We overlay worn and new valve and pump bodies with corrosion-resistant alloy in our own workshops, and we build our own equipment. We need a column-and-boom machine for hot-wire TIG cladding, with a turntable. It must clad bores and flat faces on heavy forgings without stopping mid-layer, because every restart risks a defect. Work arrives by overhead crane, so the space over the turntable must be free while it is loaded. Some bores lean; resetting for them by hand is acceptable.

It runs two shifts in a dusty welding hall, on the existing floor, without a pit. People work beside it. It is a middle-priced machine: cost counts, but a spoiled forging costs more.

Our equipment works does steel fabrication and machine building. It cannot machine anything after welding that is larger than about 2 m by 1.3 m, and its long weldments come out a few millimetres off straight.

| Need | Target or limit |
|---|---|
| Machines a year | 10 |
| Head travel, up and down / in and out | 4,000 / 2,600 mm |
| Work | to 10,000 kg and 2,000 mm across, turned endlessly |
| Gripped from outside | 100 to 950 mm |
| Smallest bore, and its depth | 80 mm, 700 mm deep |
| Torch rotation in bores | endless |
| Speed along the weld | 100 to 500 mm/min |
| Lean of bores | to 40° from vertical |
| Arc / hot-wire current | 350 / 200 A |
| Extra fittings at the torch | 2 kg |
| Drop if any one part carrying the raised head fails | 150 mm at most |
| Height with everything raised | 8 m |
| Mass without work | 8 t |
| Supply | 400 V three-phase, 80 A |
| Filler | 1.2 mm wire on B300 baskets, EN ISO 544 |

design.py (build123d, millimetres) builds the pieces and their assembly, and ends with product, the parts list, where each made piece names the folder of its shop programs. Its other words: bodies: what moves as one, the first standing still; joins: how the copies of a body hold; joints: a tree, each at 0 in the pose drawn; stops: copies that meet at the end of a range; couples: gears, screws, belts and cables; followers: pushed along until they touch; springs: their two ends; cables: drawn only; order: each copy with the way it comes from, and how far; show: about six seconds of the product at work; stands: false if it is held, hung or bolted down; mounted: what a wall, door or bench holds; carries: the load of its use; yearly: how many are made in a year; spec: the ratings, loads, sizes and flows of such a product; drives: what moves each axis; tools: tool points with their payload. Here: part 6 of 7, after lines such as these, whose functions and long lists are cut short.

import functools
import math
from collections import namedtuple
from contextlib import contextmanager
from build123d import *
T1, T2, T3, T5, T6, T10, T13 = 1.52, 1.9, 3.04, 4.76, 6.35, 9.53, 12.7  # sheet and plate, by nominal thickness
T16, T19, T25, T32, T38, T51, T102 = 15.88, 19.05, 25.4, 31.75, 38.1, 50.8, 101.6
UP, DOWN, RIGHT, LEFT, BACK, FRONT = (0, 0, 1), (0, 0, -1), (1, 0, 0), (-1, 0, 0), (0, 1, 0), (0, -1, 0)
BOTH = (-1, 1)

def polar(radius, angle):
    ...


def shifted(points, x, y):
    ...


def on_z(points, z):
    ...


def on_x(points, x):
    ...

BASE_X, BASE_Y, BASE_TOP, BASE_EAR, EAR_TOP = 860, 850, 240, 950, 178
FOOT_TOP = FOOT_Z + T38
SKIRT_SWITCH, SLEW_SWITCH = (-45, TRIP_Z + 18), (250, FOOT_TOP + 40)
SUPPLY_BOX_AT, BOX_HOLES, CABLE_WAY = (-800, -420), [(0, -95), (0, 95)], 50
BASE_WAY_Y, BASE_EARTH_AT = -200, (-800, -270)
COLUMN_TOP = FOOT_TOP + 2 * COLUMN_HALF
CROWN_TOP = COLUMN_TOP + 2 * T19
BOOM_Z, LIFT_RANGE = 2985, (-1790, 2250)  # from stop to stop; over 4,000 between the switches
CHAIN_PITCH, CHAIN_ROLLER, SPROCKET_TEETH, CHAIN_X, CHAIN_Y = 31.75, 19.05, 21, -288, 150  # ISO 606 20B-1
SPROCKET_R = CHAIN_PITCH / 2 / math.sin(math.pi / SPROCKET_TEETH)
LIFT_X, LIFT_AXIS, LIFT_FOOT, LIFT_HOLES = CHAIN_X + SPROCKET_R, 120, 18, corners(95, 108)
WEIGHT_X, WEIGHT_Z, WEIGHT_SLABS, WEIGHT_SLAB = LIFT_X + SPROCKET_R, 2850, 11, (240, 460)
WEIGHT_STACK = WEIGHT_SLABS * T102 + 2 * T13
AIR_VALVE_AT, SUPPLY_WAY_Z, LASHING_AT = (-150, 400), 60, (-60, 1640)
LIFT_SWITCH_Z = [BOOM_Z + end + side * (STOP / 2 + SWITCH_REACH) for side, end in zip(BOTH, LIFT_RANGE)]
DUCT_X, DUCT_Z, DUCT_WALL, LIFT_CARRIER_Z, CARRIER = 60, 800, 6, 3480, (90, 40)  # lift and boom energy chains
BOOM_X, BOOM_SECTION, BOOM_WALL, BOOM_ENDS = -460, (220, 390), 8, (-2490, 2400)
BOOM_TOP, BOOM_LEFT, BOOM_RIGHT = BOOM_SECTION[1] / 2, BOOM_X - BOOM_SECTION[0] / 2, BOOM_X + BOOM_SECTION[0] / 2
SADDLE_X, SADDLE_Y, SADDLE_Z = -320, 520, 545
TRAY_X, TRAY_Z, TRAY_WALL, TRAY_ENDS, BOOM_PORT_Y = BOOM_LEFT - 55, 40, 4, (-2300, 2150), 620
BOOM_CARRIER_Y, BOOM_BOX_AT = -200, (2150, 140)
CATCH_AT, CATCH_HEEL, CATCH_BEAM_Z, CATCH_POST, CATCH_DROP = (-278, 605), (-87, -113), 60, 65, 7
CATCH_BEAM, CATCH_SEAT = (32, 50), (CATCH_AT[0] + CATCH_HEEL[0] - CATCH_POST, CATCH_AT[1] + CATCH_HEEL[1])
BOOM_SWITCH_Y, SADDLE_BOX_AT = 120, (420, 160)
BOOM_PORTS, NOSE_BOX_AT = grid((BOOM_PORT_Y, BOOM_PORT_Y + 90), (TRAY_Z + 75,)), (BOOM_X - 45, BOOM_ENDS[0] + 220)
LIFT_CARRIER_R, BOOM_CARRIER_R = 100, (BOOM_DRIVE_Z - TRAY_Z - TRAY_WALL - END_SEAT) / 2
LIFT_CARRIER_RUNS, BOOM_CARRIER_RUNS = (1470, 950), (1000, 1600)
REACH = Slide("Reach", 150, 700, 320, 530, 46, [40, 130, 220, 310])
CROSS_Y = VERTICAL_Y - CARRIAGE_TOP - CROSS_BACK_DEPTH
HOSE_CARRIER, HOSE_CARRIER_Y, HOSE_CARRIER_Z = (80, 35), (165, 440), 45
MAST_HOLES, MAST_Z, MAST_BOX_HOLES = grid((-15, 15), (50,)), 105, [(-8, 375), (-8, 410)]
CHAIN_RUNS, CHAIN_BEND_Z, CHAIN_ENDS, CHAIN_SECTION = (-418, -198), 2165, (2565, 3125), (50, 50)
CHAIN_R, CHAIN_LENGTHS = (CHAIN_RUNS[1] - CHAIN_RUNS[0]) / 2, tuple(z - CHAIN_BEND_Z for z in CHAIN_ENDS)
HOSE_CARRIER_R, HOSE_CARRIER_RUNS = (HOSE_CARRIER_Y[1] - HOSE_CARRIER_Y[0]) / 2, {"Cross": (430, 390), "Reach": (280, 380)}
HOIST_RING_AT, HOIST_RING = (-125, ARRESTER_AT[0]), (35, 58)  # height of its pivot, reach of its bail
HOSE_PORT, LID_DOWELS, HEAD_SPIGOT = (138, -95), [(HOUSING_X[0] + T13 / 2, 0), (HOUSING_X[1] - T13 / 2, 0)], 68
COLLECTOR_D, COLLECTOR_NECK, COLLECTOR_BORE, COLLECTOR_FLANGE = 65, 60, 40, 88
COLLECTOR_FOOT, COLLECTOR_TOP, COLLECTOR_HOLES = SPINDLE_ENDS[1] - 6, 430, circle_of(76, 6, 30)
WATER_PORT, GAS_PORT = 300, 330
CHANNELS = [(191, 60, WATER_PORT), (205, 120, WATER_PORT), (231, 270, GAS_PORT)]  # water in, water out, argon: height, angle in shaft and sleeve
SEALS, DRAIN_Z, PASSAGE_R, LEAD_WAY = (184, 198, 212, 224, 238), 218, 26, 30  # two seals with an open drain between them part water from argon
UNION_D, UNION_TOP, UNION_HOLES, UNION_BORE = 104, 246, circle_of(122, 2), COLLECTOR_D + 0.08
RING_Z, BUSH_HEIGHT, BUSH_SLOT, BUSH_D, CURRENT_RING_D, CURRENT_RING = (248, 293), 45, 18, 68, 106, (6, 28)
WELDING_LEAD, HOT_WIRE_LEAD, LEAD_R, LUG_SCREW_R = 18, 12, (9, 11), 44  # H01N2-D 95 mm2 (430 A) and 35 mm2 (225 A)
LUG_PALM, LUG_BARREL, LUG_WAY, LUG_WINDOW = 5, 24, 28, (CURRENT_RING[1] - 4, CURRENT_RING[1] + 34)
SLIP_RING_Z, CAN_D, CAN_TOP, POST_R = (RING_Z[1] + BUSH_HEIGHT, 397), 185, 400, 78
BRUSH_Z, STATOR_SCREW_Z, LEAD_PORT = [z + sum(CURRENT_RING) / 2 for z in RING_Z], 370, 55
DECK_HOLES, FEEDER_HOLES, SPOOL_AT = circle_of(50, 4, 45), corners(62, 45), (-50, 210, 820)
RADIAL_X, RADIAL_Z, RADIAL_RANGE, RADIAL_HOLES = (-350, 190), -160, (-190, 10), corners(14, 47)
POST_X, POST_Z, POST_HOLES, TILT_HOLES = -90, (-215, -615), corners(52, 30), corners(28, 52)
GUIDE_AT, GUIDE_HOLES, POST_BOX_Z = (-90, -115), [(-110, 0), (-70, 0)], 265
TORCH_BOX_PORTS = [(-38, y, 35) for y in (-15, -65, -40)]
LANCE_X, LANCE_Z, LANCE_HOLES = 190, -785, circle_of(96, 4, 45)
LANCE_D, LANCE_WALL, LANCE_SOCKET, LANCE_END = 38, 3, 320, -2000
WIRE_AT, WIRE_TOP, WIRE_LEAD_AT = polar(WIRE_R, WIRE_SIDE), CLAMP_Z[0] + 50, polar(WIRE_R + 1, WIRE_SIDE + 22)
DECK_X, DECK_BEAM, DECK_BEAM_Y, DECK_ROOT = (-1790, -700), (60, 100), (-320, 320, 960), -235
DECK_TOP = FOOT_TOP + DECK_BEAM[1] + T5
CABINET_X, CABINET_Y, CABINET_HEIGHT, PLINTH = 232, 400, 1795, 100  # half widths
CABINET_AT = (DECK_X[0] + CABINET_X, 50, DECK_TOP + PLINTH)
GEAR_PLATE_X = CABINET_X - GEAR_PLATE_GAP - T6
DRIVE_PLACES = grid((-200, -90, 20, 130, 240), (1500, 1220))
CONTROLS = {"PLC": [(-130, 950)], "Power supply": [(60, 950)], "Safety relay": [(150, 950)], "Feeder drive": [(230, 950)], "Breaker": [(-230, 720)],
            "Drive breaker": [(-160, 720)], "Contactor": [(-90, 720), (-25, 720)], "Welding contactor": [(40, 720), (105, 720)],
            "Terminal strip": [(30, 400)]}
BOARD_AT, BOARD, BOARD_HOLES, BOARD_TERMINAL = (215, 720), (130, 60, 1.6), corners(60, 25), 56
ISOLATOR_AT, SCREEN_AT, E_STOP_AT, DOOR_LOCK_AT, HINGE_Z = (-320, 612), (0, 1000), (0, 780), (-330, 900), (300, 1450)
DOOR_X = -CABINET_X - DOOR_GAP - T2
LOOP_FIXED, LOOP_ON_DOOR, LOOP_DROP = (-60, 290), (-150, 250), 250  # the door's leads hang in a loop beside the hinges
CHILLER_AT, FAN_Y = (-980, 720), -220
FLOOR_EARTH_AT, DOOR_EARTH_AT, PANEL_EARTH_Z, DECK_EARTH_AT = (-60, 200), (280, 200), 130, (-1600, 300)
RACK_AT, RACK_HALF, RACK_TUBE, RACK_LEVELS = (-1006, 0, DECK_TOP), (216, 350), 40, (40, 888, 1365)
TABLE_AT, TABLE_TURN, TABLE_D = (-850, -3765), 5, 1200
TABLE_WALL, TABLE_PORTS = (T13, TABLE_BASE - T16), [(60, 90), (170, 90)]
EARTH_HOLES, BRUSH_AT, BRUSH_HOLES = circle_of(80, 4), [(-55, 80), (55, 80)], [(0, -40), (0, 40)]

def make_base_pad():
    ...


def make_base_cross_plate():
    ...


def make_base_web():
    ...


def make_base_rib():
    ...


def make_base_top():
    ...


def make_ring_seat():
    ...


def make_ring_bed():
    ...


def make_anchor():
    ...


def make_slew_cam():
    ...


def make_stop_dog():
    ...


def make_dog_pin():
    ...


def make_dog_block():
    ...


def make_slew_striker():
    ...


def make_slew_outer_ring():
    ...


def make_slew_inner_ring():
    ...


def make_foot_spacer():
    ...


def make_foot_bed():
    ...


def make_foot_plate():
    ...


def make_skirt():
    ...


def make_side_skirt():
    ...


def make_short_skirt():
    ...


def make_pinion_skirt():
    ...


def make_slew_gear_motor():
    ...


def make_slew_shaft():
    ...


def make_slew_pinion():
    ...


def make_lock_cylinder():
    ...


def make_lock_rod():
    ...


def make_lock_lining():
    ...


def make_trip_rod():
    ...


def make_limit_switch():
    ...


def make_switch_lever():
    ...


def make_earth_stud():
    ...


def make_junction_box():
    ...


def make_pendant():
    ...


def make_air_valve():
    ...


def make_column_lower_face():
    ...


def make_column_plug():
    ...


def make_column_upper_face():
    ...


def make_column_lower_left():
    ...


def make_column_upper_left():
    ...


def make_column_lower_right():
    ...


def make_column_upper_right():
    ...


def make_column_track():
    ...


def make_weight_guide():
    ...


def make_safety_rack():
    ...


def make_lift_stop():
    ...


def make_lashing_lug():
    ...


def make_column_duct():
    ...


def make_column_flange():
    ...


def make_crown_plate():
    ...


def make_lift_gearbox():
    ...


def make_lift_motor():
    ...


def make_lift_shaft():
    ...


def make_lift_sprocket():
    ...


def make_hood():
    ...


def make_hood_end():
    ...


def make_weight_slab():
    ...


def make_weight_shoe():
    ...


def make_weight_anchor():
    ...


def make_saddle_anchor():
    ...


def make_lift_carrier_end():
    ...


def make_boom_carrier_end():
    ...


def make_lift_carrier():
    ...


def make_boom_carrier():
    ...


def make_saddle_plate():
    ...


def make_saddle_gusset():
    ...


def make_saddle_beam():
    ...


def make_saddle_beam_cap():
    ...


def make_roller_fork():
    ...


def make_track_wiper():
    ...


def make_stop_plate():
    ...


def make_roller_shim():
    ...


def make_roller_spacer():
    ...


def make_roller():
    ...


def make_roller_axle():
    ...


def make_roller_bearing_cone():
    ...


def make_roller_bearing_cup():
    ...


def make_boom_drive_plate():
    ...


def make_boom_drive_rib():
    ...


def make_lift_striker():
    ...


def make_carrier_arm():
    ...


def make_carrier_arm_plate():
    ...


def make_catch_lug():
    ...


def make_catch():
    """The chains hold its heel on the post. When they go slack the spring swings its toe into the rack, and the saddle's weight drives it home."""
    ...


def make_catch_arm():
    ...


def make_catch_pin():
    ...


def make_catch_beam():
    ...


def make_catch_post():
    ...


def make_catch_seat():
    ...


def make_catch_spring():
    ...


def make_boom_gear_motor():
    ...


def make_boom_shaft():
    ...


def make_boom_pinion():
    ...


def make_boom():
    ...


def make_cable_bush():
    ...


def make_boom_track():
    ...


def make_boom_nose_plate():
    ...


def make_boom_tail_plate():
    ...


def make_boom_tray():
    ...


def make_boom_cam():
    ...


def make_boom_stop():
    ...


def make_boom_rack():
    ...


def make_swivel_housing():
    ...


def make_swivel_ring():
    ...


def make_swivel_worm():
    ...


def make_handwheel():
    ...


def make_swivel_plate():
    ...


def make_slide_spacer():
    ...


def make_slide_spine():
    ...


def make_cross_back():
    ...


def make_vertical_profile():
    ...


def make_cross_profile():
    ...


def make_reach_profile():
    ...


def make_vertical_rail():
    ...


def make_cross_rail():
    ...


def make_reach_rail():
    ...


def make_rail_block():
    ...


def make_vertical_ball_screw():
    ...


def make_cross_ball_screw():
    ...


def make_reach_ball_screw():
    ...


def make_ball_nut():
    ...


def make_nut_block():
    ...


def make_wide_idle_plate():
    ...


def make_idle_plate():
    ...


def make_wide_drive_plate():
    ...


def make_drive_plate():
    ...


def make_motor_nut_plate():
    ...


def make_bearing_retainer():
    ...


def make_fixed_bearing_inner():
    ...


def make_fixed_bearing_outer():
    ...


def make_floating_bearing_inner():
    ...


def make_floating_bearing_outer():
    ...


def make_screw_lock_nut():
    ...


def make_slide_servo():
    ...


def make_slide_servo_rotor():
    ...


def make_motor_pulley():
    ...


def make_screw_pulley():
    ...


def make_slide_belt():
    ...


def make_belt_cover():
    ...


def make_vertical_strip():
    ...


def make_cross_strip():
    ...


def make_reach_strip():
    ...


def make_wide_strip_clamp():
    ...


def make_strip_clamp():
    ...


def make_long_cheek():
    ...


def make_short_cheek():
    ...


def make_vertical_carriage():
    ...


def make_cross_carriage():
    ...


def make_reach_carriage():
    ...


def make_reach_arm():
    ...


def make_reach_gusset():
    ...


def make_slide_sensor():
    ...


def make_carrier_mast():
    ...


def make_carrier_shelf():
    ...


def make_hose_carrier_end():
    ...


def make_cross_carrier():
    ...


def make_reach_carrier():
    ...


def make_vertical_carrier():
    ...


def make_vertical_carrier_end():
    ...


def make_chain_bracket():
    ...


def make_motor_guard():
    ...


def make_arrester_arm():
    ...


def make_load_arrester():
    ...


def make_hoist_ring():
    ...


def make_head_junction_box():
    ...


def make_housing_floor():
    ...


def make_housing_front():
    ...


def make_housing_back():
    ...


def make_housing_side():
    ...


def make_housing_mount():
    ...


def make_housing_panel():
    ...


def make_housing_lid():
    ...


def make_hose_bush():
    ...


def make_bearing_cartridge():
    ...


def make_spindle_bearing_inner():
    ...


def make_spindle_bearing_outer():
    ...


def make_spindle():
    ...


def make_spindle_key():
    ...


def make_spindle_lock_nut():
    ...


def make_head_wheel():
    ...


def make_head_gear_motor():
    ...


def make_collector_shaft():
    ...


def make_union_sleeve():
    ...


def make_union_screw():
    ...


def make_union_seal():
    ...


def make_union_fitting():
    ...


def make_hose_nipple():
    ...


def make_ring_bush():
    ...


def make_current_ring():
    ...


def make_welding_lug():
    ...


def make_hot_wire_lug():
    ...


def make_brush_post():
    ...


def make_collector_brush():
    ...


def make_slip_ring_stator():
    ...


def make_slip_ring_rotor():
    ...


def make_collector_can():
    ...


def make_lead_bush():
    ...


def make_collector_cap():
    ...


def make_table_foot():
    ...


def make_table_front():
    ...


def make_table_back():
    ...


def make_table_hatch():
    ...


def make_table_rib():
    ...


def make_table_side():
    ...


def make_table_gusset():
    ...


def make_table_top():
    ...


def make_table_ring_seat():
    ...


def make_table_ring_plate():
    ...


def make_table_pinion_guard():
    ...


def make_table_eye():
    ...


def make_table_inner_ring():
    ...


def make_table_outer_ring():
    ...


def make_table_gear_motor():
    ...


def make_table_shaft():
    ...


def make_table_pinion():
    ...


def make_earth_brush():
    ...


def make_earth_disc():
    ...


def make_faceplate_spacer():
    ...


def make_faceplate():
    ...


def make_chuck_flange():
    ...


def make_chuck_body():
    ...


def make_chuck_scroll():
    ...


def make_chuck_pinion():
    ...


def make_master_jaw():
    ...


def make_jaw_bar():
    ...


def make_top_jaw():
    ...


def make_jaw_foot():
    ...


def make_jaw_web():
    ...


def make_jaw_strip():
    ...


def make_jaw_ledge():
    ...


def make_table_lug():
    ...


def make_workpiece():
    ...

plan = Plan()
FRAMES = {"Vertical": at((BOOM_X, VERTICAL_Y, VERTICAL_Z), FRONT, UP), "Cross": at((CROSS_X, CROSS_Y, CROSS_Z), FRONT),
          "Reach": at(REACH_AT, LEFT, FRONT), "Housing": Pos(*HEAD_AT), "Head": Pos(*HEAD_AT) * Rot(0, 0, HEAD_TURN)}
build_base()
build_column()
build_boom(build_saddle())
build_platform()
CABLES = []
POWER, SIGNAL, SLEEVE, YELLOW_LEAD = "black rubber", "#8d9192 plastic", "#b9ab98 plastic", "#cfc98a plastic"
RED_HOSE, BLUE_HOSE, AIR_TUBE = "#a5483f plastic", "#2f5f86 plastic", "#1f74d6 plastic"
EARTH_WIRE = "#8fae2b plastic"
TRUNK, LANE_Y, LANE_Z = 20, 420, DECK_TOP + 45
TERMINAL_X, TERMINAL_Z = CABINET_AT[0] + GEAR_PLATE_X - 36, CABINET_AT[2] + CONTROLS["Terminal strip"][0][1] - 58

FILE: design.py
def run(body, *points, frame=None):
    """Corners of a way that moves with a body; a fourth number is the length of that corner's bend."""
    return [(body, (frame * Pos(*p[:3])).position if frame else Vector(*p[:3]), p[3:]) for p in points]


def cable(d, finish, *runs, bend=None):
    """Straight from corner to corner with bends of 3.5 diameters, or of the length given."""
    way = sum(runs, [])
    legs = [b[1] - a[1] for a, b in zip(way, way[1:])]
    wanted = [0, *[own[0] if own else bend or 3.5 * d for *_, own in way[1:-1]], 0]
    through = []
    for (body, start, _), (next_body, end, _), leg, before, after in zip(way, way[1:], legs, wanted, wanted[1:]):
        share, heading = leg.length / max(before + after, leg.length), leg.normalized()
        stations = [(body, start + heading * before * share), (next_body, end - heading * after * share)]
        for owner, point in stations[leg.length - before - after < 1:]:
            through.append([owner, [round(v, 1) for v in point], [round(v, 3) for v in heading]])
    CABLES.append({"d": d, "finish": finish, "through": through})


def in_carrier(name, bodies, radius, runs, across, outward=0):
    """From the carrier's fixed end to its gliding end."""
    place, turn, far = plan.places[name][0], radius + outward, 2 * radius + outward
    return (run(bodies[0], (-75, -outward, across, 40), (runs[0] + turn, -outward, across, turn), (runs[0] + turn, far, across, turn), frame=place)
            + run(bodies[1], (runs[0] - runs[1] - 75, far, across), frame=place))


def from_part(name, number, body, *points):
    return run(body, *points, frame=plan.places[name][number - 1])


def from_switch(number, body):
    return from_part("Limit switch", number, body, (-51, 0, 14), (-85, 0, 14))


def from_cabinet(k):
    """From the terminal strip through the floor and along the platform, in the k-th place of the bundle."""
    y, lane, z = 165 + 26 * k, LANE_Y - 52 + 22 * (k % 2), DECK_TOP + 14 + 22 * (k // 2)
    return run("column", (TERMINAL_X, y, TERMINAL_Z), (TERMINAL_X, y, z), (-1290, lane, z), (-640, lane, z))


def lay_chains():
    axis, pin = CROWN_TOP + LIFT_AXIS, BOOM_Z + CATCH_AT[1] + CATCH_BEAM_Z + CATCH_BEAM[1] / 2 + 36
    for y in (-CHAIN_Y, CHAIN_Y):  # roller chains 20B-1, drawn as cords
        CABLES.append({"d": 19, "finish": "steel", "through": [
            ["catch", [CHAIN_X, y, pin], UP], ["saddle", [CHAIN_X, y, pin + 80], UP],
            ["column", [CHAIN_X, y, axis], UP], ["sprockets", [LIFT_X, y, axis + SPROCKET_R], RIGHT], ["column", [WEIGHT_X, y, axis], DOWN],
            ["counterweight", [WEIGHT_X, y, WEIGHT_Z + WEIGHT_STACK + 36], DOWN]]})
    cable(4, "steel", from_part("Load arrester", 1, "swivel", (0, 0, -210)), from_part("Hoist ring", 1, "vertical", (HOIST_RING[1], 0, HOIST_RING[0])))


def lay_trunks():
    """Motion harness, welding lead, hot-wire lead and hose bundle. Harness and hoses are each drawn as one cable."""
    rack_x, (nose_x, nose_y), top = RACK_AT[0], NOSE_BOX_AT, BOOM_Z + BOOM_TOP
    hot_wire = [tuple(p) for _, p, _ in from_part("Hot wire source", 1, "column", (60, -256, 124), (60, -330, 124), (135, -330, 124))]
    trunks = [  # size, look, place across the flat chains, in the square chain and in the boom's ports, and the way from its source
        (TRUNK, POWER, -25.5, (-10.5, 10.5), (0, 0),
         [(TERMINAL_X, 320, TERMINAL_Z), (TERMINAL_X - 40, 320, DECK_TOP + 200), (TERMINAL_X - 40, 340, LANE_Z + 25), (-1290, 398, LANE_Z + 25), (-1200, LANE_Y - 11, LANE_Z)]),
        (WELDING_LEAD, POWER, -6, (10.5, -10), (0, -11), [(rack_x - 60, 287.5, 970), (rack_x - 60, LANE_Y + 8, 970), (rack_x - 60, LANE_Y + 8, LANE_Z)]),
        (HOT_WIRE_LEAD, POWER, 9, (10.5, 10), (15, 0), [*hot_wire, (hot_wire[-1][0], LANE_Y + 23, hot_wire[-1][2]), (hot_wire[-1][0], LANE_Y + 23, LANE_Z)]),
        (TRUNK, SLEEVE, 25.5, (-10.5, -10.5), (0, 11), [(rack_x + 60, 340, 720), (rack_x + 60, LANE_Y + 39, 720), (rack_x + 60, LANE_Y + 39, LANE_Z)])]
    for k, (d, finish, o, (u, v), (aside, pair), start) in enumerate(trunks):
        port_y, port_z = BOOM_PORTS[k == 0]
        port_y, port_z, riser_y, cross_y = port_y + aside, BOOM_Z + port_z + pair, nose_y + aside + (40 if k else -40), CROSS_Y - HOSE_CARRIER_Z - o
        to_saddle = (run("column", *start, (165 + o, LANE_Y + 14 + o, LANE_Z), (165 + o, 287, 760), (165 + o, 287, 3400), (165 + o, 340, 3700 + o), (DUCT_X - o, 340, 3700 + o))
                     + in_carrier("Lift carrier", ("column", "saddle"), LIFT_CARRIER_R, LIFT_CARRIER_RUNS, -o)
                     + run("saddle", (DUCT_X - o, 501, 3299), (-80, 385 - o, 3299)))
        to_nose = (run("saddle", (-700 + o, 385 - o, 3299), (-700 + o, -50, 3290))
                   + in_carrier("Boom carrier", ("saddle", "boom"), BOOM_CARRIER_R, BOOM_CARRIER_RUNS, o)
                   + run("boom", (TRAY_X + o, port_y, port_z), (nose_x + 2 * pair, port_y, port_z), (nose_x + pair, riser_y, port_z - 20 * (k == 0)), (nose_x + pair, riser_y, top)))
        if k:
            cable(d, finish, to_saddle, to_nose)
        else:  # the motion harness loops through the saddle's junction box
            box_top = BOOM_Z + SADDLE_BOX_AT[1] + 80
            cable(d, finish, to_saddle, run("saddle", (-200, 385 - o, 3299), (-200, 385 - o, box_top)))
            cable(d, finish, run("saddle", (-230, 385 - o, box_top), (-230, 385 - o, 3299)), to_nose)
        cable(d, SLEEVE,
              run("boom", (nose_x + 50, nose_y + o, top + 90), (-170 + o, nose_y + o, top + 90, 150)),
              run("swivel", (-115 + o, -2634, 3080, 200), (-150 + o, -2634, 2790 - o, 200), (-390, -2645, 2720 - 1.3 * o)),
              in_carrier("Vertical carrier", ("swivel", "vertical"), CHAIN_R, CHAIN_LENGTHS, u, v),
              run("vertical", (CHAIN_RUNS[1] + o, -2690, 3370), (CHAIN_RUNS[1] + o, cross_y, 3370), (-640, cross_y, 3370)),
              in_carrier("Cross carrier", ("cross", "vertical"), HOSE_CARRIER_R, HOSE_CARRIER_RUNS["Cross"], -o)[::-1],
              run("cross", (-740 + o, -3000, 3517), (-740 + o, -3250, 3297, 120)),
              in_carrier("Reach carrier", ("reach", "cross"), HOSE_CARRIER_R, HOSE_CARRIER_RUNS["Reach"], o)[:0:-1],
              run("reach", *[(REACH.at - 100 - o, HOSE_CARRIER_Y[1] + HOSE_CARRIER[1] / 2, z) for z in (HOSE_CARRIER_Z - o, MAST_Z + T6)], frame=FRAMES["Reach"]))


def lay_column_cables():
    box_x, box_y, way_z = *SUPPLY_BOX_AT, FOOT_TOP + SUPPLY_WAY_Z
    r = -BASE_WAY_Y  # two loose turns in the base's middle cell wind and unwind with the slew
    coil = [(r * u, r * v, BASE_TOP / 2 - 9 * k, r) for k, (u, v) in enumerate(2 * [(1, -1), (1, 1), (-1, 1), (-1, -1)])]
    cable(24, POWER, run("ground", (box_x - 50, box_y, 310), (-930, box_y, 310), (-930, BASE_WAY_Y, BASE_TOP / 2, 60), *coil, *on_z([(170, -r), (170, 0), (0, 0)], 50)),
          run("column", (0, 0, way_z), (-400, 0, way_z), (-600, 250, 640), (-700, 400, 650), (-1270, 375, 650), (-1300, 365, 615), (TERMINAL_X - 80, 365, 600),
              (TERMINAL_X - 80, 300, 800), (TERMINAL_X, 100, 860), (TERMINAL_X, 100, TERMINAL_Z)))
    cable(24, POWER, run("ground", (box_x - 50, box_y + 50, 280), (-1000, box_y + 50, 280), (-1150, 100, 12), (-1700, 500, 12)), bend=250)  # mains
    cable(16, POWER, from_cabinet(0), run("column", (215, 368, 547), (215, 285, 760), (215, 285, COLUMN_TOP - 250), (215, 325, COLUMN_TOP - 80), (215, 325, CROWN_TOP + LIFT_AXIS)),
          from_part("Lift motor", 1, "column", (220, 0, 165), (132.5, 0, 165)))
    cable(12, POWER, from_cabinet(1), run("column", (420, 390, 547)), from_part("Slew gear motor", 1, "column", (88, 130, 437), (88, 45, 437)))
    cable(7, SIGNAL, from_cabinet(2), run("column", (380, 350, 569), (380, 100, 620), (260, -60, 900)), from_part("Air valve", 1, "column", (60, 15, 30), (30, 15, 30)))
    cable(7, SIGNAL, from_cabinet(3), run("column", (-560, 390, 569), (-560, -400, 560), (-520, -499, 420)), from_switch(1, "column")[::-1])
    for number, x in ((2, -244), (3, -236)):
        cable(7, SIGNAL, from_cabinet(number + 2), run("column", (-520, 200, 591), (x, -110, 640), (x, -110, LIFT_SWITCH_Z[number - 2] + BOTH[number - 2] * 85)),
              from_switch(number, "column")[::-1])
    cable(7, SIGNAL, from_cabinet(6), run("column", (-590, 320, 630), (DECK_X[1] + 14, SLEW_SWITCH[0], 610)), from_switch(6, "column")[::-1])
    cable(8, AIR_TUBE, from_part("Air valve", 1, "column", (0, -75, 38), (0, -150, 60)),
          run("column", (360, -330, 620), (220, -428, 400), (110, -428, 500), (85, -428, 615), (49, -428, 615)), bend=150)
    cable(8, AIR_TUBE, from_part("Air valve", 1, "column", (-30, 15, 38), (-110, 0, 50)), run("column", (370, -520, 520)),
          run("ground", (730, -870, 290), (660, -862, 70), (380, -862, 90), (380, -870, 330), (690, -882, 330), (700, -900, 60), (480, -1150, 5),
              (660, -1330, 5), (480, -1470, 5), (400, -1300, 5)), bend=400)  # from the shop's air line; the rest of its loose coil is left out


def lay_floor_cables():
    """Work return, its sense lead, the turntable's motor cable and the pendant's lead drop from the platform into a loop on the floor.
    Each has 10 m, of which the end of the slew takes 8.6; the pendant is carried to the work."""
    table, brush_z = Pos(*TABLE_AT), TABLE_WALL[1] - 22

    def from_terminals(y, z):
        return run("column", (TERMINAL_X, y, TERMINAL_Z), (TERMINAL_X, y, 860), (TERMINAL_X - 70, y + 50, 760), (TERMINAL_X - 70, y + 50, z), (-1400, -200, z), (-1275, -240, z))

    def to_table(*points):
        return run("ground", *points, frame=table)

    for d, finish, o, start, end in (
            (24, POWER, 0, from_part("TIG source", 1, "column", (-97, -326, 166), (-97, -420, 166)), to_table((-600, 60, 86), (-200, 70, 80), (*BRUSH_AT[0], 80), (*BRUSH_AT[0], brush_z))),
            (18, POWER, 24, from_terminals(140, 590), to_table((-600, 170, 90), (-330, 170, 90), (-220, -143, 104), (228, -143, 104))),
            (6, POWER, 38, from_terminals(160, 575), to_table((-600, 170, 105), (-330, 170, 105), (BRUSH_AT[1][0], 100, 105), (BRUSH_AT[1][0], 100, brush_z))),
            (9, SLEEVE, 48, from_terminals(175, 562),
             run("ground", (-1000, -1100, 5), (-830, -880, 262)) + from_part("Pendant", 1, "ground", (-170, 0, 35), (-85, 0, 35)))):
        loop = [(-1560 - o, -480 + o, 13, 250), (-5000 - o, -600 + o, 13, 500), (-5000 - o, -1600 - o, 13, 500), (-1800 - o, -1700 - o, 13, 600)]
        cable(d, finish, start, run("column", (-1235 - o, -430, max(740 - 5 * o, 590), 200)),
              run("ground", (-1320 - o, -430, 150, 250), *loop, *[(-1780 - o, -3300, 13, 600)] * (finish == POWER)), end)
    cable(WELDING_LEAD, POWER, to_table(*[(x - math.copysign(22, x), y, brush_z + 5) for x, y in BRUSH_AT]))
    cable(HOT_WIRE_LEAD, POWER, from_part("Hot wire source", 1, "column", (-60, -256, 124), (-60, -330, 124)),
          from_part("TIG source", 1, "column", (-125, -380, 200), (-97, -326, 166)))  # the hot wire's return shares the work lead's plug


def lay_welding_supplies():
    rack_x, chiller_face, shelf = RACK_AT[0], CHILLER_AT[1] - 234, DECK_TOP + T3 + RACK_LEVELS[0]
    cable(8, POWER, from_part("TIG source", 1, "column", (60, 312.5, 80)),
          run("column", *[(rack_x + 60, LANE_Y + 39, z) for z in (886, 650)]))  # argon, from the source's valve into the hose bundle
    cable(10, POWER, from_part("TIG source", 1, "column", (100, 312.5, 80)), run("column", (rack_x + 100, 375, 886), (-690, 375, 886), (-690, 1010, 700)),
          run("ground", (-900, 1200, 5), (-4500, 1300, 5, 300), (-4500, 1900, 5, 300), (-1700, 1900, 5)))  # from the shop's argon line, with a loop for the slew
    for z, finish in ((190, BLUE_HOSE), (120, RED_HOSE)):
        cable(14, finish, from_part("Cooler", 1, "column", (110, 340, z)), run("column", (rack_x + 110, chiller_face, shelf + z)))
    cable(12, POWER, run("column", (TERMINAL_X, -10, TERMINAL_Z), (TERMINAL_X, -10, 880), (TERMINAL_X - 58, 262, 720), (TERMINAL_X - 58, 262, 605, 20), (-1300, 262, 600),
                         (-1300, 440, 700), (-1150, 440, 700), (-1150, chiller_face, 700)))  # chiller


def lay_earth_wires():
    cabinet, stud = Pos(*CABINET_AT), (*FLOOR_EARTH_AT, T3 + 14)
    from_stud = run("column", stud, (*FLOOR_EARTH_AT, PANEL_EARTH_Z), frame=cabinet)
    cable(6, EARTH_WIRE, from_stud, run("column", (TERMINAL_X, -60, 800), (TERMINAL_X, -60, TERMINAL_Z)))
    cable(6, EARTH_WIRE, from_stud, run("column", (75, 130, PANEL_EARTH_Z), (75, 130, -45), frame=cabinet), run("column", *[(*DECK_EARTH_AT, DECK_TOP + z) for z in (55, 14)]))
    cable(4, EARTH_WIRE, from_stud, run("column", (-60, 340, 260), frame=cabinet), run("door", (-150, *DOOR_EARTH_AT), (DOOR_X + T2 + 14, *DOOR_EARTH_AT), frame=cabinet), bend=60)
    for side in BOTH:
        cable(4, EARTH_WIRE, from_stud, run("column", *[(0, side * (CABINET_Y - y), PANEL_EARTH_Z) for y in (70, 14)], frame=cabinet))
    cable(6, EARTH_WIRE, run("ground", (SUPPLY_BOX_AT[0], SUPPLY_BOX_AT[1] + 80, BASE_TOP + 45), *[(*BASE_EARTH_AT, BASE_TOP + z) for z in (45, 14)]))


def lay_cabinet_wiring():
    cabinet, x = Pos(*CABINET_AT), GEAR_PLATE_X - 25

    def link(d, finish, *points):
        cable(d, finish, run("column", *[p if len(p) > 2 else (x, *p) for p in points], frame=cabinet))

    link(14, POWER, (-200, 458), (-200, 530), (110, -320, 530), (110, *ISOLATOR_AT), (CABINET_X + T2 - 65, *ISOLATOR_AT))
    link(14, POWER, (ISOLATOR_AT[0] + 10, ISOLATOR_AT[1]), (-230, ISOLATOR_AT[1]), (-230, 662))
    link(12, POWER, (-230, 778), (-230, 830), (-160, 830), (-160, 778))
    link(12, POWER, (145, -230, 778), (145, -230, 830), (40, -230, 830), (40, -120, 520), (170, -120, 520), (170, -120, 458))  # fuses of chiller, cooler, fan and 24 V
    link(12, POWER, (-160, 662), (-160, 610), (70, -125, 610), (70, -90, 835), (140, -90, 835), (140, -90, 778))
    link(14, POWER, (162, -230, 778), (162, -230, 848), (162, 40, 848), (162, 40, 778))
    for d, ((first, _), (second, _)) in ((12, CONTROLS["Contactor"]), (14, CONTROLS["Welding contactor"])):
        link(d, POWER, (first - 10, 662), (first - 10, 600), (second + 10, 600), (second + 10, 662))  # each pair lies in series
        for y in (first, second):
            link(5, SIGNAL, (115, 140, 892), (115, 140, 860), (115, y + 18, 860), (115, y + 18, 778))  # safety relay to its coil
    link(14, POWER, (140, 105, 778), (140, 105, 830), (45, 105, 830), (45, 45, 520), (170, 45, 520), (170, 45, 458))  # fuses of both welding sources
    link(6, POWER, (160, 72.5, 458), (160, 72.5, 892))
    link(6, SIGNAL, (40, 1008), (40, 1055), (-60, 1055), (-60, 1008))
    link(6, SIGNAL, (80, 1008), (80, 1055), (150, 1055), (150, 1008))
    link(6, SIGNAL, (165, 142, 458), (165, 142, 892))  # the pendant's emergency stop
    board_x, arc_y, plc_y = GEAR_PLATE_X - 10 - BOARD[2], BOARD_AT[0] + BOARD_TERMINAL, BOARD_AT[0] - BOARD_TERMINAL
    link(5, SIGNAL, (165, -30, 892), (165, -30, 868), (165, plc_y, 868), (165, plc_y, BOARD_AT[1]), (board_x, plc_y, BOARD_AT[1]))
    link(5, SIGNAL, (165, arc_y, 458), (165, arc_y, BOARD_AT[1]), (board_x, arc_y, BOARD_AT[1]))
    link(6, POWER, (160, 90, 1008), (160, 90, 1040), (160, 230, 1040), (160, 230, 1008))  # the feeder drive's 24 V
    link(7, POWER, (120, 230, 892), (120, 230, 560), (162, 170, 500), (162, 170, 458))  # its motor and encoder
    chain = DRIVE_PLACES[1::2] + DRIVE_PLACES[-2::-2]
    for depth, unit in ((100, CONTROLS["Safety relay"][0][0]), (135, CONTROLS["PLC"][0][0])):  # safe torque off and fieldbus, from drive to drive
        for start, end, z in ((unit + 8, 230, 1008), (unit - 8, chain[0][0] - 12, chain[0][1] - 88)):
            link(5, SIGNAL, (depth, start, 1008), (depth, start, 1070), (depth, end, 1070), (depth, end, z))
        for (y, z), (next_y, next_z) in zip(chain, chain[1:]):
            o = math.copysign(12, next_y - y)
            way = [(y + o, z - 88), (y + o, z - 110), (next_y - o, z - 110), (next_y - o, z - 88)] if z == next_z else [(y + o, z + 88), (y + o, next_z - 88)]
            link(5, SIGNAL, *on_x(way, depth))
    link(10, SIGNAL, (165, -57.5, 892), (165, -57.5, 458))
    for k, (y, z) in enumerate(DRIVE_PLACES):
        front, back = 60 + 11 * k, GEAR_PLATE_X - 13 - 12 * (k % 5)
        link(9, POWER, (140, -25, 778), (front, -25, 810), (front, -275, 810), (front, -275, z + 135), (front, y, z + 135), (front, y, z + 88))
        link(9, POWER, (back, y, z - 88), (back, y, z - 125), (back, 300 + 12 * (k < 5), z - 125), (back, 300 + 12 * (k < 5), 560), (180, 270 - 10 * k, 510), (180, 270 - 10 * k, 458))
    link(6, POWER, (170, -180, 458), (100, -180, 500), (30, -300, 560), (30, -300, 1700), (30, FAN_Y, 1750), (30, FAN_Y, CABINET_HEIGHT + 74))
    for unit, (y, z), depth, aside in (((130, -130, 990), SCREEN_AT, 40, 0), ((95, 150, 950), E_STOP_AT, 48, -15)):
        (fixed, moving), low = shifted([LOOP_FIXED, LOOP_ON_DOOR], 0, aside), z - LOOP_DROP
        cable(6, SIGNAL, run("column", unit, (fixed[0], *unit[1:]), (*fixed, unit[2]), (*fixed, low, 45), frame=cabinet),
              run("door", (*moving, low, 45), (*moving, z), (moving[0], y, z), (DOOR_X + depth, y, z), frame=cabinet))
    mains = [("Cooler", (-100, 340, 150)), ("TIG source", (-115, 312.5, 300)), ("Hot wire source", (-60, 242.5, 100)), ("Ignition box", (0, 130, 60))]
    for k, (name, back) in enumerate(mains + [("TIG source", (-115, 312.5, 380)), ("Hot wire source", (-60, 242.5, 200))]):  # then the PLC's two control leads
        y, z = 175 + 20 * k, (plan.places[name][0] * Pos(*back)).position.Z
        cable(*((12, POWER) if k < len(mains) else (7, SIGNAL)),
              run("column", (TERMINAL_X, y - 160, TERMINAL_Z), (TERMINAL_X, y - 160, 900), (TERMINAL_X - 40, y, 740), (TERMINAL_X - 40, y, 622, 20), (-1280, y, 622),
                             (-1280, y, z), (-1250, 400, z)), run("column", ((plan.places[name][0] * Pos(*back)).position.X, 400, z)), from_part(name, 1, "column", back))


def lay_boom_cables():
    way_z, face = BOOM_Z + 314, SADDLE_X + T19
    for k, (d, end) in enumerate(((12, from_part("Boom gear motor", 1, "saddle", (0, 200, 300), (0, 81, 300))),
                                  (7, run("saddle", (-334, 322, way_z - 100), (-334, -35, BOOM_Z + 100)) + from_switch(4, "saddle")[::-1]),
                                  (7, run("saddle", (-334, 312, way_z - 110), (-334, 35, BOOM_Z + 90)) + from_switch(5, "saddle")[::-1]))):
        y, x = 338 - 13 * k, face + 30 + 10 * k
        cable(d, (POWER, SIGNAL)[k > 0], run("saddle", (x, 370, way_z - 110), (x, 345, way_z - 110), (x, y, way_z), (-334 if k else -560, y, way_z)), end)
    cable(9, SIGNAL, run("boom", (NOSE_BOX_AT[0] + 17, NOSE_BOX_AT[1] - 40, BOOM_Z + BOOM_TOP), (NOSE_BOX_AT[0] + 17, NOSE_BOX_AT[1] - 40, BOOM_Z + 160), (-440, -2100, BOOM_Z + 160),
              (-440, BOOM_PORTS[1][0], BOOM_Z + 132), (-620, BOOM_PORTS[1][0], BOOM_Z + 132), (-620, BOOM_BOX_AT[0] - 80, BOOM_Z + 132)))


def lay_slide_cables():
    """The first servo's lead comes from a junction box on the boom; the others' and the sensors' leave the harness at the end of an energy chain."""
    def to_servo(number, body):
        return from_part("Slide servo", number, body, (0, 105, -125), (0, 56, -125))

    def to_sensor(number, body):
        return from_part("Slide sensor", number, body, (0, 48, 5), (0, 26, 5))

    cable(12, POWER, from_part("Junction box", 3, "boom", (-30, -80, 90), (-30, -200, 90, 80)), run("swivel", (BOOM_X, -2280, 3880, 150)), to_servo(1, "swivel"))  # its bow is the swivel's slack
    cable(12, POWER, run("vertical", (CHAIN_RUNS[1], -2680, 3260), (-150, -2680, 3260)), to_servo(2, "vertical"))
    cable(12, POWER, run("cross", (-718, -3100, 3410), (-620, -3200, 3300), (-620, -3550, 3052)),
          from_part("Slide servo", 3, "cross", (0, 48, -240), (0, 48, -140)))
    cable(5, SIGNAL, run("vertical", (-600, -2893, 3370), (-640, -2700, 3300), (-640, -2700, 3100)), to_sensor(1, "vertical"))
    cable(5, SIGNAL, run("cross", (-765, -3030, 3490), (-705, -3020, 3300), (-705, -3020, 2950), (-670, -3020, 2926), (-670, -2875, 2926)),
          to_sensor(2, "cross"))  # down the carriage's face, clear of the profile
    cable(18, SLEEVE, run("reach", (190, 60, 560), (205, -100, 540, 150), (200, -110, 330, 150), (*HOSE_PORT, 230), (*HOSE_PORT, -64), (190, 15, -64), (170, 190, -45, 70),
                          (310, 190, -25, 70), frame=FRAMES["Housing"]), from_part("Slide sensor", 3, "reach", (0, 18, 9.5)))  # above the radial slide's sweep

def lay_head_cables():
    housing, head, lance_top, deck_top = FRAMES["Housing"], FRAMES["Head"], LANCE_Z + T13, COLLECTOR_TOP + T10
    for k, ((z, _, port), finish) in enumerate(zip(CHANNELS, (BLUE_HOSE, RED_HOSE, POWER))):
        cable(8, finish, run("reach", (200, 95 - 10 * k, 480), (200, 95 - 10 * k, z + 80), (200, -50, z + 70), (*polar(180, port + 5), z + 45), (*polar(150, port), z),
                             (*polar(UNION_D / 2 + 16, port), z), frame=housing))
    cable(8, "clear", run("reach", *[(*polar(r, GAS_PORT), DRAIN_Z) for r in (UNION_D / 2 + 16, CAN_D / 2 + 4)], frame=housing))  # tell-tale of the union's drain
    for k, (z, d) in enumerate(zip(BRUSH_Z, (WELDING_LEAD, HOT_WIRE_LEAD))):
        cable(d, POWER, run("reach", (200, 150 - 20 * k, 480), (200, 150 - 20 * k, z), (*polar(155, LEAD_PORT), z), (*polar(77, LEAD_PORT), z), frame=housing))
        cable(HOT_WIRE_LEAD, POWER, run("reach", (-24, 64, z), (-72, 40, z), (-76, -25, z), (-48, -57, z), frame=housing))  # half the current, to the ring's second brush
    cable(12, SIGNAL, run("reach", (180, 175, 480), *[(*p, STATOR_SCREW_Z) for p in ((180, 175), polar(135, LEAD_PORT), polar(65, LEAD_PORT))], frame=housing))
    cable(8, POWER, run("reach", (185, 108, 480), (185, 108, 375), frame=housing), from_part("Head gear motor", 1, "reach", (0, 90, 200), (0, 46, 200)))

    def from_lug(k):
        return (-BOTH[k] * LEAD_R[k], 0, RING_Z[k] + CURRENT_RING[1] - LUG_BARREL)

    def from_nipple(k, z):
        return [(*polar(PASSAGE_R, CHANNELS[k][1]), height) for height in (COLLECTOR_FOOT - 20, z)]

    def down_guide(u, v, z):
        return [(GUIDE_AT[0] + u, GUIDE_AT[1] + v, z), (GUIDE_AT[0] + u, GUIDE_AT[1] + v, -470, 150)]

    def down_lance(radius, angle):
        u, v = polar(radius, angle)
        return run("tilt", (LANCE_X + u, v, lance_top + 110, 90), (LANCE_X + u, v, LANCE_END + 25), frame=head)

    def sag_to_lance(u, v, z):
        """Through the hose guide and on in a sag, which is the tilt's slack."""
        x, y = GUIDE_AT[0] + u, GUIDE_AT[1] + v
        return run("head", (x, y, z), (x, y, -720, 250), frame=head) + run("tilt", (LANCE_X - 45 + u, y + 50, -540, 140), frame=head)

    def beside_lance(place, o, end):
        x, y = place
        return run("tilt", (130 - o, 90 + o, -640, 100), (LANCE_X - o, 85 + o, -830, 80), (LANCE_X + 1.15 * x, 1.15 * y, -980, 60),
                   (LANCE_X + 1.15 * x, 1.15 * y, -1130), (LANCE_X + x, y, -1180), (LANCE_X + x, y, end), frame=head)

    cable(WELDING_LEAD, POWER, run("head", from_lug(0), (10, 0, -82), (10, -110, -82), frame=head), sag_to_lance(-10, 5, -82), down_lance(6.5, 180))
    cable(HOT_WIRE_LEAD, POWER, run("head", from_lug(1), (-12, 0, -84), (-12, -86, -84), *down_guide(6, 22, -84), frame=head), beside_lance(WIRE_LEAD_AT, 12, WIRE_TOP - 10))
    cable(8, POWER, run("head", *from_nipple(2, 60), (-13, -18, 0), (-13, -18, -66), (-13, -80, -62), frame=head), sag_to_lance(14, -13, -50), down_lance(11.5, -86))  # argon
    cable(6, "white plastic", run("head", (0, 0, deck_top), (0, 0, 420), (-2, -11, 350), (-2, -11, -54, 60), (-2, -116, -115, 60), (-2, -116, -420, 150), frame=head),
          beside_lance(WIRE_AT, 0, WIRE_TOP))  # the wire's liner passes outside the hose guide, with no bend under R100
    for d, finish, x, y, start in ((8, BLUE_HOSE, 13, 80, from_nipple(0, -82)), (8, RED_HOSE, -13, 80, from_nipple(1, -82)),
                                   (10, SIGNAL, -2, 96, [(COLLECTOR_NECK / 2, 0, STATOR_SCREW_Z), (-2, 13, STATOR_SCREW_Z), (-2, 13, -66)])):
        aside = y + 20 - x / 2  # each lies in a loop beside the slide, as slack for its stroke
        cable(d, finish, run("head", *start, (x, aside, start[-1][2]), (90 + x, aside, -105, 45), (90 + x, aside, -200, 45), frame=head),
              run("radial", (POST_X + x, y, -190, 60), (POST_X + x, y, POST_Z[1] + T10 + POST_BOX_Z + 80), frame=head))
    cable(6, POWER, run("head", (COLLECTOR_NECK / 2, 0, STATOR_SCREW_Z + 5), (-11, 12, STATOR_SCREW_Z + 8), (-11, 12, -64), (-11, 80, -64), (-70, 70, -100),
                        (RADIAL_X[0] - 55, 0, -90), frame=head), from_part("Radial servo", 1, "head", (0, 37, 55)))
    for (_, y, _), (finish, loop, angle) in zip(TORCH_BOX_PORTS, (
            (RED_HOSE, [(60, 50, -370), (250, -170, -540)], -43), (RED_HOSE, [(50, 65, -430), (150, -70, -600), (230, -130, -540)], 0),
            (BLUE_HOSE, [(20, 70, -390), (100, -20, -490), (215, -110, -540)], 43))):
        cable(8, finish, run("radial", (POST_X + 54, 75, POST_Z[1] + T10 + POST_BOX_Z + y), *loop, frame=head), down_lance(11.5, angle), bend=60)
    for d, finish, o, end in ((8, POWER, 0, run("tilt", (20, -30, LANCE_Z + 6), (LANCE_X - 145, -30, LANCE_Z + 6), frame=head)),  # earth bond of the tilt arm
                              (6, YELLOW_LEAD, 12, run("tilt", (50, -85, LANCE_Z - 20), (80, -90, LANCE_Z + 90), (115, 20, LANCE_Z + 130), frame=head) + down_lance(11.5, 86))):  # arc voltage, from the torch itself
        cable(d, finish, run("radial", (POST_X + o, 80, -420), (POST_X + o, 125 + o, -600), (-70, 115 + o, -810 - o), frame=head),
              run("tilt", (0, 10, -850 - o), frame=head), end, bend=150)
    cable(8, POWER, run("radial", *[(POST_X, y, POST_Z[1] + T10 + POST_BOX_Z - 40) for y in (40, 20)], frame=head), from_part("Tilt gear motor", 1, "radial", (0, 25, 125)))
    cable(6, POWER, run("head", (COLLECTOR_NECK / 2, -4, STATOR_SCREW_Z + 4), (7, -2, STATOR_SCREW_Z + 4), (7, -2, deck_top), frame=head))  # wire feeder
    cable(1.2, "steel", run("head", (0, SPOOL_AT[1], SPOOL_AT[2] + 121), (0, 0, SPOOL_AT[2] + 121), (0, 0, deck_top + 275), frame=head), bend=200)


lay_chains()
lay_trunks()
lay_column_cables()
lay_floor_cables()
lay_welding_supplies()
lay_earth_wires()
lay_cabinet_wiring()
lay_boom_cables()
lay_slide_cables()
lay_head_cables()


def copies(name, part):
    return [place * part for place in plan.places[name]]


if __name__ == "__main__":
    assembly = Compound(children=[
        *copies("Base top", make_base_top()),  # Base top
        *copies("Base web", make_base_web()),  # Base web
        *copies("Cable bush", make_cable_bush()),  # Cable bush
        *copies("Base rib", make_base_rib()),  # Base rib
        *copies("Base cross plate", make_base_cross_plate()),  # Base cross plate
        *copies("Base pad", make_base_pad()),  # Base pad
        *copies("Slew cam", make_slew_cam()),  # Slew cam
        *copies("Earth stud", make_earth_stud()),  # Earth stud
        *copies("Dog pin", make_dog_pin()),  # Dog pin
        *copies("Dog block", make_dog_block()),  # Dog block
        *copies("Stop dog", make_stop_dog()),  # Stop dog
        *copies("Ring bed", make_ring_bed()),  # Ring bed
        *copies("Ring seat", make_ring_seat()),  # Ring seat
        *copies("Anchor", make_anchor()),  # Anchor
        *copies("Slew outer ring", make_slew_outer_ring()),  # Slew outer ring
        *copies("Slew inner ring", make_slew_inner_ring()),  # Slew inner ring
        *copies("Junction box", make_junction_box()),  # Junction box
        *copies("Pendant", make_pendant()),  # Pendant
        *copies("Table top", make_table_top()),  # Table top
        *copies("Table side", make_table_side()),  # Table side
        *copies("Table rib", make_table_rib()),  # Table rib
        *copies("Table front", make_table_front()),  # Table front
        *copies("Table back", make_table_back()),  # Table back
        *copies("Table ring seat", make_table_ring_seat()),  # Table ring seat
        *copies("Table foot", make_table_foot()),  # Table foot
        *copies("Table gusset", make_table_gusset()),  # Table gusset
        *copies("Table gear motor", make_table_gear_motor()),  # Table gear motor
        *copies("Table shaft", make_table_shaft()),  # Table shaft
        *copies("Table pinion", make_table_pinion()),  # Table pinion
        *copies("Earth brush", make_earth_brush()),  # Earth brush
        *copies("Table hatch", make_table_hatch()),  # Table hatch
        *copies("Table ring plate", make_table_ring_plate()),  # Table ring plate
        *copies("Table pinion guard", make_table_pinion_guard()),  # Table pinion guard
        *copies("Table eye", make_table_eye()),  # Table eye
        *copies("Table inner ring", make_table_inner_ring()),  # Table inner ring
        *copies("Table outer ring", make_table_outer_ring()),  # Table outer ring
        *copies("Faceplate spacer", make_faceplate_spacer()),  # Faceplate spacer
        *copies("Faceplate", make_faceplate()),  # Faceplate
        *copies("Earth disc", make_earth_disc()),  # Earth disc
        *copies("Chuck body", make_chuck_body()),  # Chuck body
        *copies("Chuck scroll", make_chuck_scroll()),  # Chuck scroll
        *copies("Chuck pinion", make_chuck_pinion()),  # Chuck pinion
        *copies("Master jaw", make_master_jaw()),  # Master jaw
        *copies("Chuck flange", make_chuck_flange()),  # Chuck flange
        *copies("Table lug", make_table_lug()),  # Table lug
        *copies("Jaw foot", make_jaw_foot()),  # Jaw foot
        *copies("Jaw web", make_jaw_web()),  # Jaw web
        *copies("Jaw ledge", make_jaw_ledge()),  # Jaw ledge
        *copies("Jaw strip", make_jaw_strip()),  # Jaw strip
        *copies("Jaw bar", make_jaw_bar()),  # Jaw bar
        *copies("Top jaw", make_top_jaw()),  # Top jaw
        *copies("Workpiece", make_workpiece()),  # Workpiece
        *copies("Foot spacer", make_foot_spacer()),  # Foot spacer
        *copies("Foot plate", make_foot_plate()),  # Foot plate
        *copies("Slew striker", make_slew_striker()),  # Slew striker
        *copies("Skirt", make_skirt()),  # Skirt
        *copies("Side skirt", make_side_skirt()),  # Side skirt
        *copies("Short skirt", make_short_skirt()),  # Short skirt
        *copies("Pinion skirt", make_pinion_skirt()),  # Pinion skirt
        *copies("Column lower left", make_column_lower_left()),  # Column lower left
        *copies("Column lower face", make_column_lower_face()),  # Column lower face
        *copies("Column upper left", make_column_upper_left()),  # Column upper left
        *copies("Column upper face", make_column_upper_face()),  # Column upper face
        *copies("Weight guide", make_weight_guide()),  # Weight guide
        *copies("Column track", make_column_track()),  # Column track
        *copies("Column lower right", make_column_lower_right()),  # Column lower right
        *copies("Column upper right", make_column_upper_right()),  # Column upper right
        *copies("Column flange", make_column_flange()),  # Column flange
        *copies("Lashing lug", make_lashing_lug()),  # Lashing lug
        *copies("Column duct", make_column_duct()),  # Column duct
        *copies("Safety rack", make_safety_rack()),  # Safety rack
        *copies("Lift stop", make_lift_stop()),  # Lift stop
        *copies("Foot bed", make_foot_bed()),  # Foot bed
        *copies("Column plug", make_column_plug()),  # Column plug
        *copies("Slew gear motor", make_slew_gear_motor()),  # Slew gear motor
        *copies("Slew shaft", make_slew_shaft()),  # Slew shaft
        *copies("Slew pinion", make_slew_pinion()),  # Slew pinion
        *copies("Lock cylinder", make_lock_cylinder()),  # Lock cylinder
        *copies("Lock rod", make_lock_rod()),  # Lock rod
        *copies("Lock lining", make_lock_lining()),  # Lock lining
        *copies("Air valve", make_air_valve()),  # Air valve
        *copies("Trip rod", make_trip_rod()),  # Trip rod
        *copies("Limit switch", make_limit_switch()),  # Limit switch
        *copies("Switch lever", make_switch_lever()),  # Switch lever
        *copies("Weight shoe", make_weight_shoe()),  # Weight shoe
        *copies("Weight slab", make_weight_slab()),  # Weight slab
        *copies("Weight anchor", make_weight_anchor()),  # Weight anchor
        *copies("Crown plate", make_crown_plate()),  # Crown plate
        *copies("Lift gearbox", make_lift_gearbox()),  # Lift gearbox
        *copies("Lift motor", make_lift_motor()),  # Lift motor
        *copies("Lift shaft", make_lift_shaft()),  # Lift shaft
        *copies("Lift sprocket", make_lift_sprocket()),  # Lift sprocket
        *copies("Hood", make_hood()),  # Hood
        *copies("Hood end", make_hood_end()),  # Hood end
        *copies("Saddle plate", make_saddle_plate()),  # Saddle plate
        *copies("Saddle beam", make_saddle_beam()),  # Saddle beam
        *copies("Saddle beam cap", make_saddle_beam_cap()),  # Saddle beam cap
        *copies("Roller fork", make_roller_fork()),  # Roller fork
        *copies("Saddle gusset", make_saddle_gusset()),  # Saddle gusset
        *copies("Boom drive rib", make_boom_drive_rib()),  # Boom drive rib
        *copies("Boom drive plate", make_boom_drive_plate()),  # Boom drive plate
        *copies("Lift striker", make_lift_striker()),  # Lift striker
        *copies("Carrier arm", make_carrier_arm()),  # Carrier arm
        *copies("Carrier arm plate", make_carrier_arm_plate()),  # Carrier arm plate
        *copies("Lift carrier end", make_lift_carrier_end()),  # Lift carrier end
        *copies("Catch seat", make_catch_seat()),  # Catch seat
        *copies("Catch post", make_catch_post()),  # Catch post
        *copies("Catch spring", make_catch_spring()),  # Catch spring
        *copies("Catch lug", make_catch_lug()),  # Catch lug
        *copies("Catch", make_catch()),  # Catch
        *copies("Catch beam", make_catch_beam()),  # Catch beam
        *copies("Catch arm", make_catch_arm()),  # Catch arm
        *copies("Catch pin", make_catch_pin()),  # Catch pin
        *copies("Saddle anchor", make_saddle_anchor()),  # Saddle anchor
        *copies("Roller axle", make_roller_axle()),  # Roller axle
        *copies("Roller", make_roller()),  # Roller
        *copies("Roller bearing cone", make_roller_bearing_cone()),  # Roller bearing cone
        *copies("Roller bearing cup", make_roller_bearing_cup()),  # Roller bearing cup
        *copies("Roller spacer", make_roller_spacer()),  # Roller spacer
        *copies("Roller shim", make_roller_shim()),  # Roller shim
        *copies("Track wiper", make_track_wiper()),  # Track wiper
        *copies("Lift carrier", make_lift_carrier()),  # Lift carrier
        *copies("Boom", make_boom()),  # Boom
        *copies("Boom track", make_boom_track()),  # Boom track
        *copies("Boom cam", make_boom_cam()),  # Boom cam
        *copies("Boom nose plate", make_boom_nose_plate()),  # Boom nose plate
        *copies("Boom tail plate", make_boom_tail_plate()),  # Boom tail plate
        *copies("Boom tray", make_boom_tray()),  # Boom tray
        *copies("Boom carrier end", make_boom_carrier_end()),  # Boom carrier end
        *copies("Boom rack", make_boom_rack()),  # Boom rack
        *copies("Stop plate", make_stop_plate()),  # Stop plate
        *copies("Boom gear motor", make_boom_gear_motor()),  # Boom gear motor
        *copies("Boom shaft", make_boom_shaft()),  # Boom shaft
        *copies("Boom pinion", make_boom_pinion()),  # Boom pinion
        *copies("Boom carrier", make_boom_carrier()),  # Boom carrier
        *copies("Boom stop", make_boom_stop()),  # Boom stop
        *copies("Swivel housing", make_swivel_housing()),  # Swivel housing
        *copies("Swivel ring", make_swivel_ring()),  # Swivel ring
        *copies("Swivel worm", make_swivel_worm()),  # Swivel worm
        *copies("Handwheel", make_handwheel()),  # Handwheel
        *copies("Swivel plate", make_swivel_plate()),  # Swivel plate
        *copies("Slide spacer", make_slide_spacer()),  # Slide spacer
        *copies("Slide spine", make_slide_spine()),  # Slide spine
        *copies("Vertical profile", make_vertical_profile()),  # Vertical profile
        *copies("Vertical rail", make_vertical_rail()),  # Vertical rail
        *copies("Rail block", make_rail_block()),  # Rail block
        *copies("Vertical ball screw", make_vertical_ball_screw()),  # Vertical ball screw
        *copies("Ball nut", make_ball_nut()),  # Ball nut
        *copies("Nut block", make_nut_block()),  # Nut block
        *copies("Wide idle plate", make_wide_idle_plate()),  # Wide idle plate
        *copies("Floating bearing inner", make_floating_bearing_inner()),  # Floating bearing inner
        *copies("Floating bearing outer", make_floating_bearing_outer()),  # Floating bearing outer
        *copies("Wide drive plate", make_wide_drive_plate()),  # Wide drive plate
        *copies("Fixed bearing inner", make_fixed_bearing_inner()),  # Fixed bearing inner
        *copies("Fixed bearing outer", make_fixed_bearing_outer()),  # Fixed bearing outer
        *copies("Bearing retainer", make_bearing_retainer()),  # Bearing retainer
        *copies("Slide servo", make_slide_servo()),  # Slide servo
        *copies("Slide servo rotor", make_slide_servo_rotor()),  # Slide servo rotor
        *copies("Motor nut plate", make_motor_nut_plate()),  # Motor nut plate
        *copies("Screw lock nut", make_screw_lock_nut()),  # Screw lock nut
        *copies("Motor pulley", make_motor_pulley()),  # Motor pulley
        *copies("Screw pulley", make_screw_pulley()),  # Screw pulley
        *copies("Slide belt", make_slide_belt()),  # Slide belt
        *copies("Belt cover", make_belt_cover()),  # Belt cover
        *copies("Vertical strip", make_vertical_strip()),  # Vertical strip
        *copies("Wide strip clamp", make_wide_strip_clamp()),  # Wide strip clamp
        *copies("Long cheek", make_long_cheek()),  # Long cheek
        *copies("Vertical carriage", make_vertical_carriage()),  # Vertical carriage
        *copies("Slide sensor", make_slide_sensor()),  # Slide sensor
        *copies("Cross back", make_cross_back()),  # Cross back
        *copies("Cross profile", make_cross_profile()),  # Cross profile
        *copies("Carrier shelf", make_carrier_shelf()),  # Carrier shelf
        *copies("Hose carrier end", make_hose_carrier_end()),  # Hose carrier end
        *copies("Cross rail", make_cross_rail()),  # Cross rail
        *copies("Cross ball screw", make_cross_ball_screw()),  # Cross ball screw
        *copies("Idle plate", make_idle_plate()),  # Idle plate
        *copies("Drive plate", make_drive_plate()),  # Drive plate
        *copies("Cross strip", make_cross_strip()),  # Cross strip
        *copies("Strip clamp", make_strip_clamp()),  # Strip clamp
        *copies("Short cheek", make_short_cheek()),  # Short cheek
        *copies("Cross carriage", make_cross_carriage()),  # Cross carriage
        *copies("Reach arm", make_reach_arm()),  # Reach arm
        *copies("Reach gusset", make_reach_gusset()),  # Reach gusset
        *copies("Carrier mast", make_carrier_mast()),  # Carrier mast
        *copies("Cross carrier", make_cross_carrier()),  # Cross carrier
        *copies("Chain bracket", make_chain_bracket()),  # Chain bracket
        *copies("Vertical carrier end", make_vertical_carrier_end()),  # Vertical carrier end
        *copies("Hoist ring", make_hoist_ring()),  # Hoist ring
        *copies("Arrester arm", make_arrester_arm()),  # Arrester arm
        *copies("Load arrester", make_load_arrester()),  # Load arrester
        *copies("Vertical carrier", make_vertical_carrier()),  # Vertical carrier
        *copies("Reach profile", make_reach_profile()),  # Reach profile
        *copies("Reach rail", make_reach_rail()),  # Reach rail
        *copies("Reach ball screw", make_reach_ball_screw()),  # Reach ball screw
        *copies("Reach strip", make_reach_strip()),  # Reach strip
        *copies("Reach carriage", make_reach_carriage()),  # Reach carriage
        *copies("Reach carrier", make_reach_carrier()),  # Reach carrier
        *copies("Head junction box", make_head_junction_box()),  # Head junction box
        *copies("Motor guard", make_motor_guard()),  # Motor guard
        *copies("Housing floor", make_housing_floor()),  # Housing floor
        *copies("Housing side", make_housing_side()),  # Housing side
        *copies("Housing mount", make_housing_mount()),  # Housing mount
        *copies("Housing front", make_housing_front()),  # Housing front
        *copies("Housing back", make_housing_back()),  # Housing back
        *copies("Hose bush", make_hose_bush()),  # Hose bush
        *copies("Bearing cartridge", make_bearing_cartridge()),  # Bearing cartridge
        *copies("Spindle bearing inner", make_spindle_bearing_inner()),  # Spindle bearing inner
        *copies("Spindle bearing outer", make_spindle_bearing_outer()),  # Spindle bearing outer
        *copies("Spindle", make_spindle()),  # Spindle
        *copies("Spindle key", make_spindle_key()),  # Spindle key
        *copies("Head wheel", make_head_wheel()),  # Head wheel
        *copies("Spindle lock nut", make_spindle_lock_nut()),  # Spindle lock nut
        *copies("Collector shaft", make_collector_shaft()),  # Collector shaft
        *copies("Hose nipple", make_hose_nipple()),  # Hose nipple
        *copies("Housing lid", make_housing_lid()),  # Housing lid
        *copies("Brush post", make_brush_post()),  # Brush post
        *copies("Housing panel", make_housing_panel()),  # Housing panel
        *copies("Union sleeve", make_union_sleeve()),  # Union sleeve
        *copies("Union seal", make_union_seal()),  # Union seal
        *copies("Union fitting", make_union_fitting()),  # Union fitting
        *copies("Union screw", make_union_screw()),  # Union screw
        *copies("Ring bush", make_ring_bush()),  # Ring bush
        *copies("Current ring", make_current_ring()),  # Current ring
        *copies("Welding lug", make_welding_lug()),  # Welding lug
        *copies("Hot wire lug", make_hot_wire_lug()),  # Hot wire lug
        *copies("Collector brush", make_collector_brush()),  # Collector brush
        *copies("Slip ring stator", make_slip_ring_stator()),  # Slip ring stator
        *copies("Slip ring rotor", make_slip_ring_rotor()),  # Slip ring rotor
        *copies("Collector can", make_collector_can()),  # Collector can
        *copies("Lead bush", make_lead_bush()),  # Lead bush
        *copies("Collector cap", make_collector_cap()),  # Collector cap
        *copies("Head gear motor", make_head_gear_motor()),  # Head gear motor
